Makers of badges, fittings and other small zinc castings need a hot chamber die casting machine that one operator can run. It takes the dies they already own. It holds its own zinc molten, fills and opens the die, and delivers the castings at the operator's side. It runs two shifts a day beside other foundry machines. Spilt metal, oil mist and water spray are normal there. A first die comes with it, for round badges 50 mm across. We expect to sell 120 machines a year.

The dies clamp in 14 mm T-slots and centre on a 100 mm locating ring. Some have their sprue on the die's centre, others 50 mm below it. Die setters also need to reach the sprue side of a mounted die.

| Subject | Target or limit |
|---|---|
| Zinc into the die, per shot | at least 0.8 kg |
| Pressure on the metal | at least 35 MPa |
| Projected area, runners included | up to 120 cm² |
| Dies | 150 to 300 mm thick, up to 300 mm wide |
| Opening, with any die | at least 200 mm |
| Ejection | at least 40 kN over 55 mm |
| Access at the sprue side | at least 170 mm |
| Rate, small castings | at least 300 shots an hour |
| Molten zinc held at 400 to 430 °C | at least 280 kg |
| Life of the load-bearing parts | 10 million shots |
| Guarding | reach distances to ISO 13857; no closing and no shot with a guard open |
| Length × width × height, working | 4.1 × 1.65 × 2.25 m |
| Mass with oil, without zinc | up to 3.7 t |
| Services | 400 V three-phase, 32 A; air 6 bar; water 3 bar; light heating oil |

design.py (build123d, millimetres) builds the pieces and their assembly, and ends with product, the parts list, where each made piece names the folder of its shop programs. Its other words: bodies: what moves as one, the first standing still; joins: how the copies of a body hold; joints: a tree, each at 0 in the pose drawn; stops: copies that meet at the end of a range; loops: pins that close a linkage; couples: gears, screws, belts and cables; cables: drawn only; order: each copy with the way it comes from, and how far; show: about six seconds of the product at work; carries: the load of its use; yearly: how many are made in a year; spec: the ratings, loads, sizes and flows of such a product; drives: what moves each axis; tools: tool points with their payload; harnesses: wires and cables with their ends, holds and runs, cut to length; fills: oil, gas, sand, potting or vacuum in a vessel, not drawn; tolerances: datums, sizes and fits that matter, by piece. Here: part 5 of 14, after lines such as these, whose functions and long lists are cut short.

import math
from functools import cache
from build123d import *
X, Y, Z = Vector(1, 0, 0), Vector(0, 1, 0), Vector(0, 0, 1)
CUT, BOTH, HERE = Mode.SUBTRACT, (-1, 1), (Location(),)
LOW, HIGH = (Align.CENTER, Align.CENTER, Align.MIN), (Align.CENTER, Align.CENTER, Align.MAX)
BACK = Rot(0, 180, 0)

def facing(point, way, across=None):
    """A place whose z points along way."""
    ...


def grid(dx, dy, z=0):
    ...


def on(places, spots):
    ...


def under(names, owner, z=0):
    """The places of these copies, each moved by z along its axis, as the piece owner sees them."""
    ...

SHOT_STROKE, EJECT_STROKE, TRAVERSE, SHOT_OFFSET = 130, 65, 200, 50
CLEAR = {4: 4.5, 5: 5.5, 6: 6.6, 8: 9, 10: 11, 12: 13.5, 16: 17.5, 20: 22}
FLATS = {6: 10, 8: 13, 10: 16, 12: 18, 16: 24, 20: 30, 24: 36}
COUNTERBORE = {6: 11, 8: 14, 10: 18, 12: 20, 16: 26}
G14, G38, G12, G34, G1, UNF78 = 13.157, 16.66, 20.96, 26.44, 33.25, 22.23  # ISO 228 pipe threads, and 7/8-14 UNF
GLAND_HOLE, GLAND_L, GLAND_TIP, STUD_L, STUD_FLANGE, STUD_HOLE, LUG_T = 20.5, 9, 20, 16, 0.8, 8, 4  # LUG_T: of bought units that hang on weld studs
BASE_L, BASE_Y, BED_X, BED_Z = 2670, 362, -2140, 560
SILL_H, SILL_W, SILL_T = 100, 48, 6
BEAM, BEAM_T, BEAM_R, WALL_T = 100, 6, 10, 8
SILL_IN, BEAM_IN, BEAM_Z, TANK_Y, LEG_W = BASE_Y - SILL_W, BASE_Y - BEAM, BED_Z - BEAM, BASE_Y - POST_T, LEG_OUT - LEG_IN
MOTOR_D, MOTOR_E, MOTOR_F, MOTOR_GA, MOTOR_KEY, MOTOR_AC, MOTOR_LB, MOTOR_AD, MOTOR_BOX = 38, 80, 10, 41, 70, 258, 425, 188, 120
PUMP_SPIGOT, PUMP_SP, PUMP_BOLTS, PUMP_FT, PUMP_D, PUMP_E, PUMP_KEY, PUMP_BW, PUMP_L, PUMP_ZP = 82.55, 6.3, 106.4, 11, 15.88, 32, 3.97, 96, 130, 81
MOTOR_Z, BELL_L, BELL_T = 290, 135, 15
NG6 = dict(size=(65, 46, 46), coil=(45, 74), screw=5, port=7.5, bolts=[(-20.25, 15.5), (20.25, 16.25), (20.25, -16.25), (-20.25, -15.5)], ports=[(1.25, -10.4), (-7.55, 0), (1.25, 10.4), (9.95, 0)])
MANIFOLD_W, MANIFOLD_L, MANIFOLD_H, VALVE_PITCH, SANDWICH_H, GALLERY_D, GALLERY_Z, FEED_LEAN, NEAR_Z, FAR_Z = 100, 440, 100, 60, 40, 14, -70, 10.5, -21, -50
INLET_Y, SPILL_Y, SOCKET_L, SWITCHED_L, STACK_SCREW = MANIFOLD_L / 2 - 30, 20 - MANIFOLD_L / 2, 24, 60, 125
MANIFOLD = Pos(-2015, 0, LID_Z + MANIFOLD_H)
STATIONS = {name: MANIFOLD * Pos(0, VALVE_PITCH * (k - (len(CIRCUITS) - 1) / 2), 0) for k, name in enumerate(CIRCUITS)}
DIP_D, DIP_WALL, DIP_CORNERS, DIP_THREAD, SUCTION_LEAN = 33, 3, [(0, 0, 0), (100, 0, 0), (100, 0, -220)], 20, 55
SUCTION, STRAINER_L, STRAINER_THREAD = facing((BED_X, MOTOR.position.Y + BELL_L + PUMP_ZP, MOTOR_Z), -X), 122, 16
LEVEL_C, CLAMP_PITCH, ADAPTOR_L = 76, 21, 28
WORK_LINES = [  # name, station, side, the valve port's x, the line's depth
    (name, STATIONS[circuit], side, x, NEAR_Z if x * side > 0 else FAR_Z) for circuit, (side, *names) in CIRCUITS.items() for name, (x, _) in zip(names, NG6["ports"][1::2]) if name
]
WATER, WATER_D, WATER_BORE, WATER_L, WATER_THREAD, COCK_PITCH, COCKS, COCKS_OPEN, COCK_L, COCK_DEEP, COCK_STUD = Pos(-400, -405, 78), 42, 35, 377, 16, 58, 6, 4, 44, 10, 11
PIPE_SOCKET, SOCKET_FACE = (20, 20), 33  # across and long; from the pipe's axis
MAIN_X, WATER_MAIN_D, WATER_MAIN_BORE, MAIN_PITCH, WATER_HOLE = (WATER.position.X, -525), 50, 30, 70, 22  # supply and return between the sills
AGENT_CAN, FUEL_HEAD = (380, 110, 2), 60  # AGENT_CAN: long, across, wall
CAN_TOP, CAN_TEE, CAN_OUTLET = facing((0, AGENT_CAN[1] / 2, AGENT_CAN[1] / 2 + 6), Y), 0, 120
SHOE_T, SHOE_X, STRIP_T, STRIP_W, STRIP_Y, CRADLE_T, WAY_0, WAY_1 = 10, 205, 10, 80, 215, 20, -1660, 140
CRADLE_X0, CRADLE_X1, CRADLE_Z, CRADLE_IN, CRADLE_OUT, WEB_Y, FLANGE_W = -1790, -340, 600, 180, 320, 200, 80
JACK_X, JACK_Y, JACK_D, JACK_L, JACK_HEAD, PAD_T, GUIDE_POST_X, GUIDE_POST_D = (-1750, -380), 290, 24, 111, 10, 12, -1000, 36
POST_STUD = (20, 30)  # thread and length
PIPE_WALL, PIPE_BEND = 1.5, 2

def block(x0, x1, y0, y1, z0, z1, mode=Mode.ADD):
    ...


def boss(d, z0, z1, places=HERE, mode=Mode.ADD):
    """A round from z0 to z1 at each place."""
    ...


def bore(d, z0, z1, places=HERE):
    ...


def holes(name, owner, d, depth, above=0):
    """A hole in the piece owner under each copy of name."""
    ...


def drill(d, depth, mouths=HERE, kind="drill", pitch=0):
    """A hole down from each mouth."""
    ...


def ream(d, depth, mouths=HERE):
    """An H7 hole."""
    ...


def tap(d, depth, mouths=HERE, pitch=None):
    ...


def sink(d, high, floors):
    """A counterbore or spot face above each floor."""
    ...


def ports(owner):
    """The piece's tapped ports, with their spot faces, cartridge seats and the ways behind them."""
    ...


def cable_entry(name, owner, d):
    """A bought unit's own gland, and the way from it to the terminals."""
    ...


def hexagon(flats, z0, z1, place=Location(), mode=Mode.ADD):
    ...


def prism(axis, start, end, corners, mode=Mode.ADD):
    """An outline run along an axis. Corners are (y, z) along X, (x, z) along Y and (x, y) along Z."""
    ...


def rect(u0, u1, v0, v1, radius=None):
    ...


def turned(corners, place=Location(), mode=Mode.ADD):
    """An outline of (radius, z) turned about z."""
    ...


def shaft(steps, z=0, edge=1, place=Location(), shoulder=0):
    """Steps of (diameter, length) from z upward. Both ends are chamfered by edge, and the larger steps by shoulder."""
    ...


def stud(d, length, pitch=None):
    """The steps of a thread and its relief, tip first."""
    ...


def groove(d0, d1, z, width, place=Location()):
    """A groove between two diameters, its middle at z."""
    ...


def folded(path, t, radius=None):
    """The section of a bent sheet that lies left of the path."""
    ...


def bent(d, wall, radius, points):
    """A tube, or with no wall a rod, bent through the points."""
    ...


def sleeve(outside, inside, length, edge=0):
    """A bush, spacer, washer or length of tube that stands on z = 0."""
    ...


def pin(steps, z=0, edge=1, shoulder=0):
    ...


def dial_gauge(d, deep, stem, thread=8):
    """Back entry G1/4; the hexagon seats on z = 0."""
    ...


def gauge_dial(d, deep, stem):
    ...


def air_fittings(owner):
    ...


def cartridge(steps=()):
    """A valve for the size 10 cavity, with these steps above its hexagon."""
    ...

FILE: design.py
def make_jaw_coupling():
    with BuildPart() as coupling:
        shaft([(80, 50), (76, 24), (80, 28)], 25)
        bore(MOTOR_D, 25, MOTOR_E + 2)
        block(-MOTOR_F / 2, MOTOR_F / 2, 0, MOTOR_D / 2 + 3.3, 25, MOTOR_E + 2, CUT)
        bore(PUMP_D, MOTOR_E, BELL_L)
        block(0, PUMP_D / 2 + 2, -PUMP_KEY / 2, PUMP_KEY / 2, MOTOR_E, BELL_L, CUT)
        holes("Coupling screw", "Jaw coupling", 8, 13, 20)
    return coupling.part


def make_pump_housing():
    with BuildPart() as housing:
        prism(Z, -PUMP_FT, 0, [(-76, 0, 13), (0, -58, 46), (76, 0, 13), (0, 58, 46)])
        boss(PUMP_SPIGOT, 0, PUMP_SP)
        boss(PUMP_SPIGOT - 4, -50, 0)
        prism(Z, -PUMP_L, -50, rect(-PUMP_BW / 2, PUMP_BW / 2, -PUMP_BW / 2, PUMP_BW / 2, 18))
        bore(CLEAR[10], -PUMP_FT, 0, grid(PUMP_BOLTS, 0))
        ports("Pump housing")
        bore(PUMP_D + 0.2, -PUMP_FT - 10, PUMP_SP)
    return housing.part


def make_pump_shaft():
    with BuildPart() as rotor:
        boss(PUMP_D, -PUMP_FT - 9.8, PUMP_E)
        block(-PUMP_KEY / 2, PUMP_KEY / 2, 0, PUMP_D / 2 + 1.8, PUMP_SP + 6, PUMP_E - 2)
    return rotor.part


def valve_body(size, screw, port, bolts, ports, coil):
    with BuildPart() as body:
        Box(*size, align=LOW)
        with Locations(*[(*b, size[2]) for b in bolts]):
            CounterBoreHole(screw / 2 + 0.3, screw * 0.9, size[2] / 4)
        bore(port, 0, 0.3 * size[2], [Pos(*p) for p in ports])
        for s in BOTH:  # solenoids and their plugs
            end = [facing((s * size[0] / 2, 0, size[2] / 2), X * s)]
            boss(coil[0], 0, 0.72 * coil[1], end)
            boss(0.72 * coil[0], 0, coil[1], end)
            with Locations((s * (size[0] / 2 + 0.36 * coil[1]), 0, (size[2] + coil[0]) / 2 - 6)):
                Box(30, 30, 44, align=LOW)
    return body.part


def make_valve_body():
    return valve_body(**NG6)


def sandwich(size=NG6, high=SANDWICH_H):
    """The body of a sandwich valve. Gives its two ends."""
    long = size["size"][0] + 11
    Box(long, size["size"][1], high, align=LOW)
    bore(size["screw"] + 0.6, 0, high, [Pos(*b) for b in size["bolts"]])
    bore(size["port"] - 1, 0, high, [Pos(*p) for p in size["ports"]])
    return [facing((s * long / 2, 0, high / 2), X * s) for s in BOTH]


def adjuster(end, long):
    """A cartridge with lock nut and knob."""
    shaft([(20, long), (8, 10), (28, 12)], 0, 1, end)
    hexagon(22, 0, 8, end)
    hexagon(13, long, long + 5, end)


def make_pilot_check_valve():
    with BuildPart() as valve:
        for end in sandwich():
            hexagon(22, 0, 12, end)
            boss(11, 0, 14, [end])
    return valve.part


def make_throttle_valve(size=NG6, high=SANDWICH_H):
    with BuildPart() as valve:
        for end in sandwich(size, high):
            adjuster(end, 14)
    return valve.part


def make_pressure_valve(spring):
    with BuildPart() as valve:
        knob, plug = sandwich()
        adjuster(knob, spring)
        hexagon(19, 0, 6, plug)
    return valve.part


def make_switched_valve(monitored):
    """A solenoid at one end; at the other the switch that watches its poppet, or the throttle that it bypasses."""
    with BuildPart() as valve:
        far, coil = sandwich()
        shaft([(22, 6), (36, 42), (16, SWITCHED_L - 48)], 0, 1, coil)
        if monitored:
            shaft([(22, 10), (14, SWITCHED_L - 10)], 0, 1, far)
        else:
            adjuster(far, 14)
    return valve.part


def make_valve_manifold():  # six subplates ISO 4401-03 (NG6)
    seats = on([MANIFOLD.inverse()], STATIONS.values())
    with BuildPart() as manifold:
        Box(MANIFOLD_W, MANIFOLD_L, MANIFOLD_H, align=HIGH)
        sink(COUNTERBORE[12], 13, under("Manifold screw", "Valve manifold"))
        drill(CLEAR[12], MANIFOLD_H, under("Manifold screw", "Valve manifold", 13))
        tap(NG6["screw"], 14, on(seats, [Pos(*b) for b in NG6["bolts"]]))
        for s, spot in zip(BOTH, NG6["ports"][::2]):  # P and T lean down to their galleries
            drill(NG6["port"], 5, on(seats, [Pos(*spot)]), "sink")
            drill(6, -GALLERY_Z, on(seats, [Pos(*spot, -2) * Rot(0, -s * FEED_LEAN, 0)]))
        for _, station, _, x, z in WORK_LINES:
            drill(NG6["port"], 4 - z, [MANIFOLD.inverse() * station * Pos(x, 0)])
        ports("Valve manifold")
    return manifold.part


def make_relief_valve():
    with BuildPart() as valve:
        cartridge([(20, 30), (8, 14)])
    return valve.part


def make_suction_strainer():  # changed through the manhole
    foot = STRAINER_THREAD - STRAINER_L
    with BuildPart() as strainer:
        shaft([(56, -foot)], foot)
        hexagon(46, -1, STRAINER_THREAD)
        bore(DIP_D, 0, STRAINER_THREAD)
        bore(27, foot + 6, 0)
        bore(20, -30, 30, [facing((0, 0, z), X) for z in range(foot + 22, -15, 30)])  # behind the gauze
    return strainer.part


def make_dip_pipe():
    with BuildPart() as pipe:
        bent(DIP_D, DIP_WALL, PIPE_BEND * DIP_D, DIP_CORNERS)
    return pipe.part


def make_return_filter():
    with BuildPart() as unit:
        prism(Z, 0, 5, rect(-42, 42, -54, 20, 6))
        prism(X, -48, 48, rect(-24, 24, 3, 100, 6))
        shaft([(80, 8), (96, 135)], 20, 6, facing((0, 0, 60), Y))  # spin-on can
        holes("Filter bolt", "Return filter", CLEAR[8], 5)
        ports("Return filter")
    return unit.part


def make_tank_socket(thread):
    return sleeve(round(thread + 10), thread, SOCKET_L, 0.5)


def make_gauge_adaptor():
    with BuildPart() as adaptor:
        hexagon(19, 0, 16)
        boss(8, 0, ADAPTOR_L)
        bore(G14, 0, 10)
        bore(2, 0, ADAPTOR_L)
    return adaptor.part


def make_filler_breather():
    return pin([(44, 70), (48, 10), (60, 20), (78, 38)], -80, 3)


def make_oil_cooler():
    with BuildPart() as cooler:
        shaft([(124, 45), (108, 420), (124, 45)], -255, 8, facing((0, 0, 70), X))
        for s in BOTH:
            block(s * 160, s * 190, -88, 88, 0, 5)
            block(s * 160, s * 190, -35, 35, 0, 40)
            boss(36, 0, 78, [facing((s * 125, 0, 70), -Y)])  # oil
            boss(26, 0, 15, [facing((255, s * 28, 70), X)])  # water
        bore(40, -150, 150, [facing((0, 0, 70), X)])  # the oil's room; the water passes it out and back
        bore(14, -230, 230, [facing((0, s * 22, 70 + s * 22), X) for s in BOTH])
        bore(90, -240, -220, [facing((0, 0, 70), X)])
        for s in BOTH:
            block(220, 244, s * 6, s * 38, 38, 102, CUT)
        ports("Oil cooler")
        holes("Cooler bolt", "Oil cooler", CLEAR[8], 5)
    return cooler.part


def make_oil_level_gauge():
    with BuildPart() as gauge:
        prism(Z, 0, 17, rect(-17.5, 17.5, -54, 54, 8))
        block(-9, 9, -25, 25, 15, 17, CUT)  # window
        boss(10, -21, 0, grid(0, LEVEL_C))
        for place in grid(0, LEVEL_C):
            hexagon(15, 17, 22, place)
    return gauge.part


def make_gauge_bracket():
    with BuildPart() as bracket:
        prism(Y, -WALL_T, 0, [(-42, 0), (55, 0), (55, 168, 30), (-18, 168, 30), (-42, 60)])
        drill(13.5, WALL_T, under("System gauge", "Gauge bracket"))
    return bracket.part


def make_system_gauge():
    return dial_gauge(54, 24, 6, WALL_T + 8)


def make_system_gauge_dial():
    return gauge_dial(54, 24, 6)


# ---- Water, air, release agent and fuel


def make_water_main():
    with BuildPart() as main:
        add(sleeve(WATER_MAIN_D, WATER_MAIN_BORE, 2 * SILL_IN + SILL_T))
        tap(G1, 25, [BACK])
        ports("Water main")
    return main.part


def make_water_pipe():
    with BuildPart() as pipe:
        add(sleeve(WATER_D, WATER_BORE, WATER_L, 1))
        drill(PIPE_SOCKET[0], 8, under("Pipe socket", "Water pipe", PIPE_SOCKET[1] + WATER_D / 2 - SOCKET_FACE))
    return pipe.part


def make_water_cap():
    with BuildPart() as cap:
        turned([(WATER_D / 2, -16), (27, -16), (27, -9), (25, -9), (25, 14, 6), (0, 14), (0, 0), (WATER_D / 2, 0)])
    return cap.part


def make_water_elbow():
    drop, reach = WATER.position.Z - SILL_H / 2, -WATER.position.Y - SILL_IN - SILL_T
    tail = facing((0, 0, -drop), Y)
    with BuildPart() as elbow:
        turned([(0, -drop - 25), (25, -drop - 25, 18), (25, 8), (27.5, 8), (27.5, 16), (0, 16)])
        shaft([(44, 45), (58, 22), (50, reach - 75), (76, 8), (G1, 22)], 0, 1, tail)
        bore(WATER_D, 0, 16)
        bore(32, -drop - 14, 0)
        bore(25, 0, reach + 22, [tail])
    return elbow.part


def make_cock_body():
    along = facing((0, 0, 0), X)
    with BuildPart() as body:
        boss(19, -COCK_L / 2, COCK_L / 2, [along])
        for s in BOTH:
            hexagon(20, s * (COCK_L / 2 - COCK_DEEP - 1), s * COCK_L / 2, along)
        boss(G14, -COCK_L / 2 - COCK_STUD, 0, [along])
        bore(G14, COCK_L / 2 - COCK_DEEP, COCK_L / 2, [along])
        bore(8, -COCK_L, 0, [along])
        boss(13.5, 0, 25)
        bore(10, -COCK_L / 2, COCK_L / 2, [along])
        Sphere(7.15, mode=CUT)
        bore(6.7, 0, 25)
    return body.part


def make_cock_handle():
    with BuildPart() as handle:
        Sphere(7)
        boss(6.5, 0, 32)
        bore(10, -8, 8, [facing((0, 0, 0), X)])
        prism(Y, -6.5, 6.5, folded([(-7, 25.3), (10, 25.3), (21, 34.5), (30, 34.5)], 2.4))
        prism(X, 23, 80, rect(-8, 8, 33.2, 38, 2))  # sleeve
        hexagon(10, 27.7, 31.3)
    return handle.part


def make_lubricator_head():
    with BuildPart() as head:
        prism(Z, 118, 128, rect(-124, 124, -154, -1, 8))
        block(-124, 124, -LUG_T, 0, 120, 160)
        prism(Y, -150, -30, rect(-105, 50, 126, 210, 4))  # timer and motor
        cable_entry("lubricator", "Lubricator head", 7)
        block(-80, 28, -150, -147, 148, 192, CUT)
        boss(34, 128, 156, [Pos(74, -128)])  # filler
        boss(10, 128, 165, [Pos(88, -85)])
        shaft([(40, 22)], 0, 2, facing((88, -74, 178), -Y))  # gauge
        boss(14, 128, 170, [Pos(98, -40)])  # outlet
        boss(42, 22, 118, [Pos(-35, -85)])  # pump
        boss(22, 40, 118, [Pos(45, -100)])  # float
        holes("Weld stud", "Lubricator head", STUD_HOLE, 0, LUG_T)
    return head.part


def make_lubricator_tank():
    with BuildPart() as tank:
        prism(Z, 0, 118, rect(-119, 119, -149, -6, 12))
        prism(Z, 3, 118, rect(-116, 116, -146, -9, 9), CUT)
    return tank.part


def make_air_service_unit():
    with BuildPart() as unit:
        block(-62, 62, -58, -14, -15, 15)
        block(-80, 80, -46, -26, -15, 10)
        for s in BOTH:
            shaft([(10, 12), (38, 62)], -86, 2, Pos(s * 39, -36))  # bowls
        shaft([(32, 40)], 12, 3, Pos(-39, -36))  # knob
        shaft([(18, 28)], 12, 3, Pos(39, -36))  # drip dome
        shaft([(40, 24)], 0, 2, facing((-39, -55, 0), -Y))  # gauge
        block(-8, 8, -LUG_T, 0, -40, 40)
        block(-2, 2, -20, 0, -12, 12)
        bore(7, -75, 75, [facing((0, -36, 0), X)])
        air_fittings("Air service unit")
        holes("Weld stud", "Air service unit", STUD_HOLE, 0, LUG_T)
    return unit.part


def make_air_valve():
    with BuildPart() as valve:
        block(-38, 38, -LUG_T, 0, -12, 12)
        prism(Y, -48, 0, rect(-21, 21, -32, 28, 4))
        shaft([(30, 32), (12, 6)], 26, 2, Pos(0, -26))  # coil
        shaft([(34, 16)], 0, 2, facing((0, -46, 0), -Y))
        block(-5, 5, -30, -8, -24, -16, CUT)
        block(-22, 0, -34, -18, 34, 50)  # plug
        air_fittings("Air valve")
        holes("Weld stud", "Air valve", STUD_HOLE, 0, LUG_T)
    return valve.part


def make_air_inlet():
    with BuildPart() as inlet:
        shaft([(15, 8), (20, 14), (12, 16), (9, 3), (12, 3), (10, 6)], -22, 0.5)
        hexagon(24, 0, 6)
        bore(7, -22, 28)
    return inlet.part


def make_agent_can():  # the air's 6 bar on the release agent drive it up to the sprayer
    long, d, wall = AGENT_CAN
    axis, tee = facing((0, 0, CAN_TOP.position.Z), X), CAN_TOP * facing((CAN_TEE, 0, 22), X)
    with BuildPart() as can:
        turned([(0, -long / 2), (d / 2, -long / 2, 30), (d / 2, long / 2, 30), (0, long / 2)], axis)
        prism(Z, 0, LUG_T, rect(-40, 40, -d / 2 - 22, d / 2 + 22, 5))
        block(-40, 40, -25, 25, 0, 14)  # saddle
        shaft([(44, 16), (52, 16), (14, 22)], -8, 2, CAN_TOP * Pos(-135, 0))  # filler cap with its relief valve
        boss(14, -2, 22, [CAN_TOP * Pos(CAN_TEE, 0)])  # the air passes through a tee, with a check valve in its stem
        boss(14, -18, 18, [tee])
        turned([(0, wall - long / 2), (d / 2 - wall, wall - long / 2, 30 - wall), (d / 2 - wall, long / 2 - wall, 30 - wall), (0, long / 2 - wall)], axis, CUT)
        bore(6, -18, 18, [tee])
        bore(4, -6, 22, [CAN_TOP * Pos(CAN_TEE, 0)])
        boss(12, 8 - d, 16, [CAN_TOP * Pos(CAN_OUTLET, 0)])  # dip tube
        bore(4, 8 - d, 16, [CAN_TOP * Pos(CAN_OUTLET, 0)])
        holes("Weld stud", "Agent can", STUD_HOLE, 0, LUG_T)
    return can.part


def make_fuel_filter():
    with BuildPart() as unit:
        prism(Z, 0, LUG_T, rect(-24, 24, -12, 38, 4))
        prism(Y, -12, 12, rect(-FUEL_HEAD / 2, FUEL_HEAD / 2, 2, 62, 12))
        shaft([(52, 80)], 10, 6, facing((0, 0, 34), -Y))  # cup
        shaft([(12, 16), (26, 10)], 10, 2, facing((0, 0, 44), Y))  # fusible handwheel
        bore(30, -6, 80, [facing((0, 0, 34), -Y)])
        ports("Fuel filter")
        holes("Weld stud", "Fuel filter", STUD_HOLE, 0, LUG_T)
    return unit.part


# ---- Cradle


def make_jack_pad():
    with BuildPart() as pad:
        add(sleeve(50, 16, PAD_T, 1))
        ream(4, 50, under("Jack pin-1", "Jack pad", 45))
    return pad.part


def make_jack_pin():
    return pin([(4, 40)], 0, 0.3)


def make_jack_screw():
    with BuildPart() as screw:
        shaft([(16 - 0.1, PAD_T - 0.5), (JACK_D, JACK_HEAD), *stud(JACK_D, JACK_L - JACK_HEAD)[::-1]], 0.5 - PAD_T, 2)
        hexagon(FLATS[JACK_D], 0, JACK_HEAD)
        groove(11.8, 16, -PAD_T / 2, 4.2)  # the pin in this groove holds the cradle down
    return screw.part


def make_cradle_post():
    with BuildPart() as post:
        shaft([(50, CRADLE_Z - BED_Z), (GUIDE_POST_D - 0.1, CRADLE_T + SHOT_OFFSET), *stud(*POST_STUD)[::-1]], edge=1.5, shoulder=1)
    return post.part
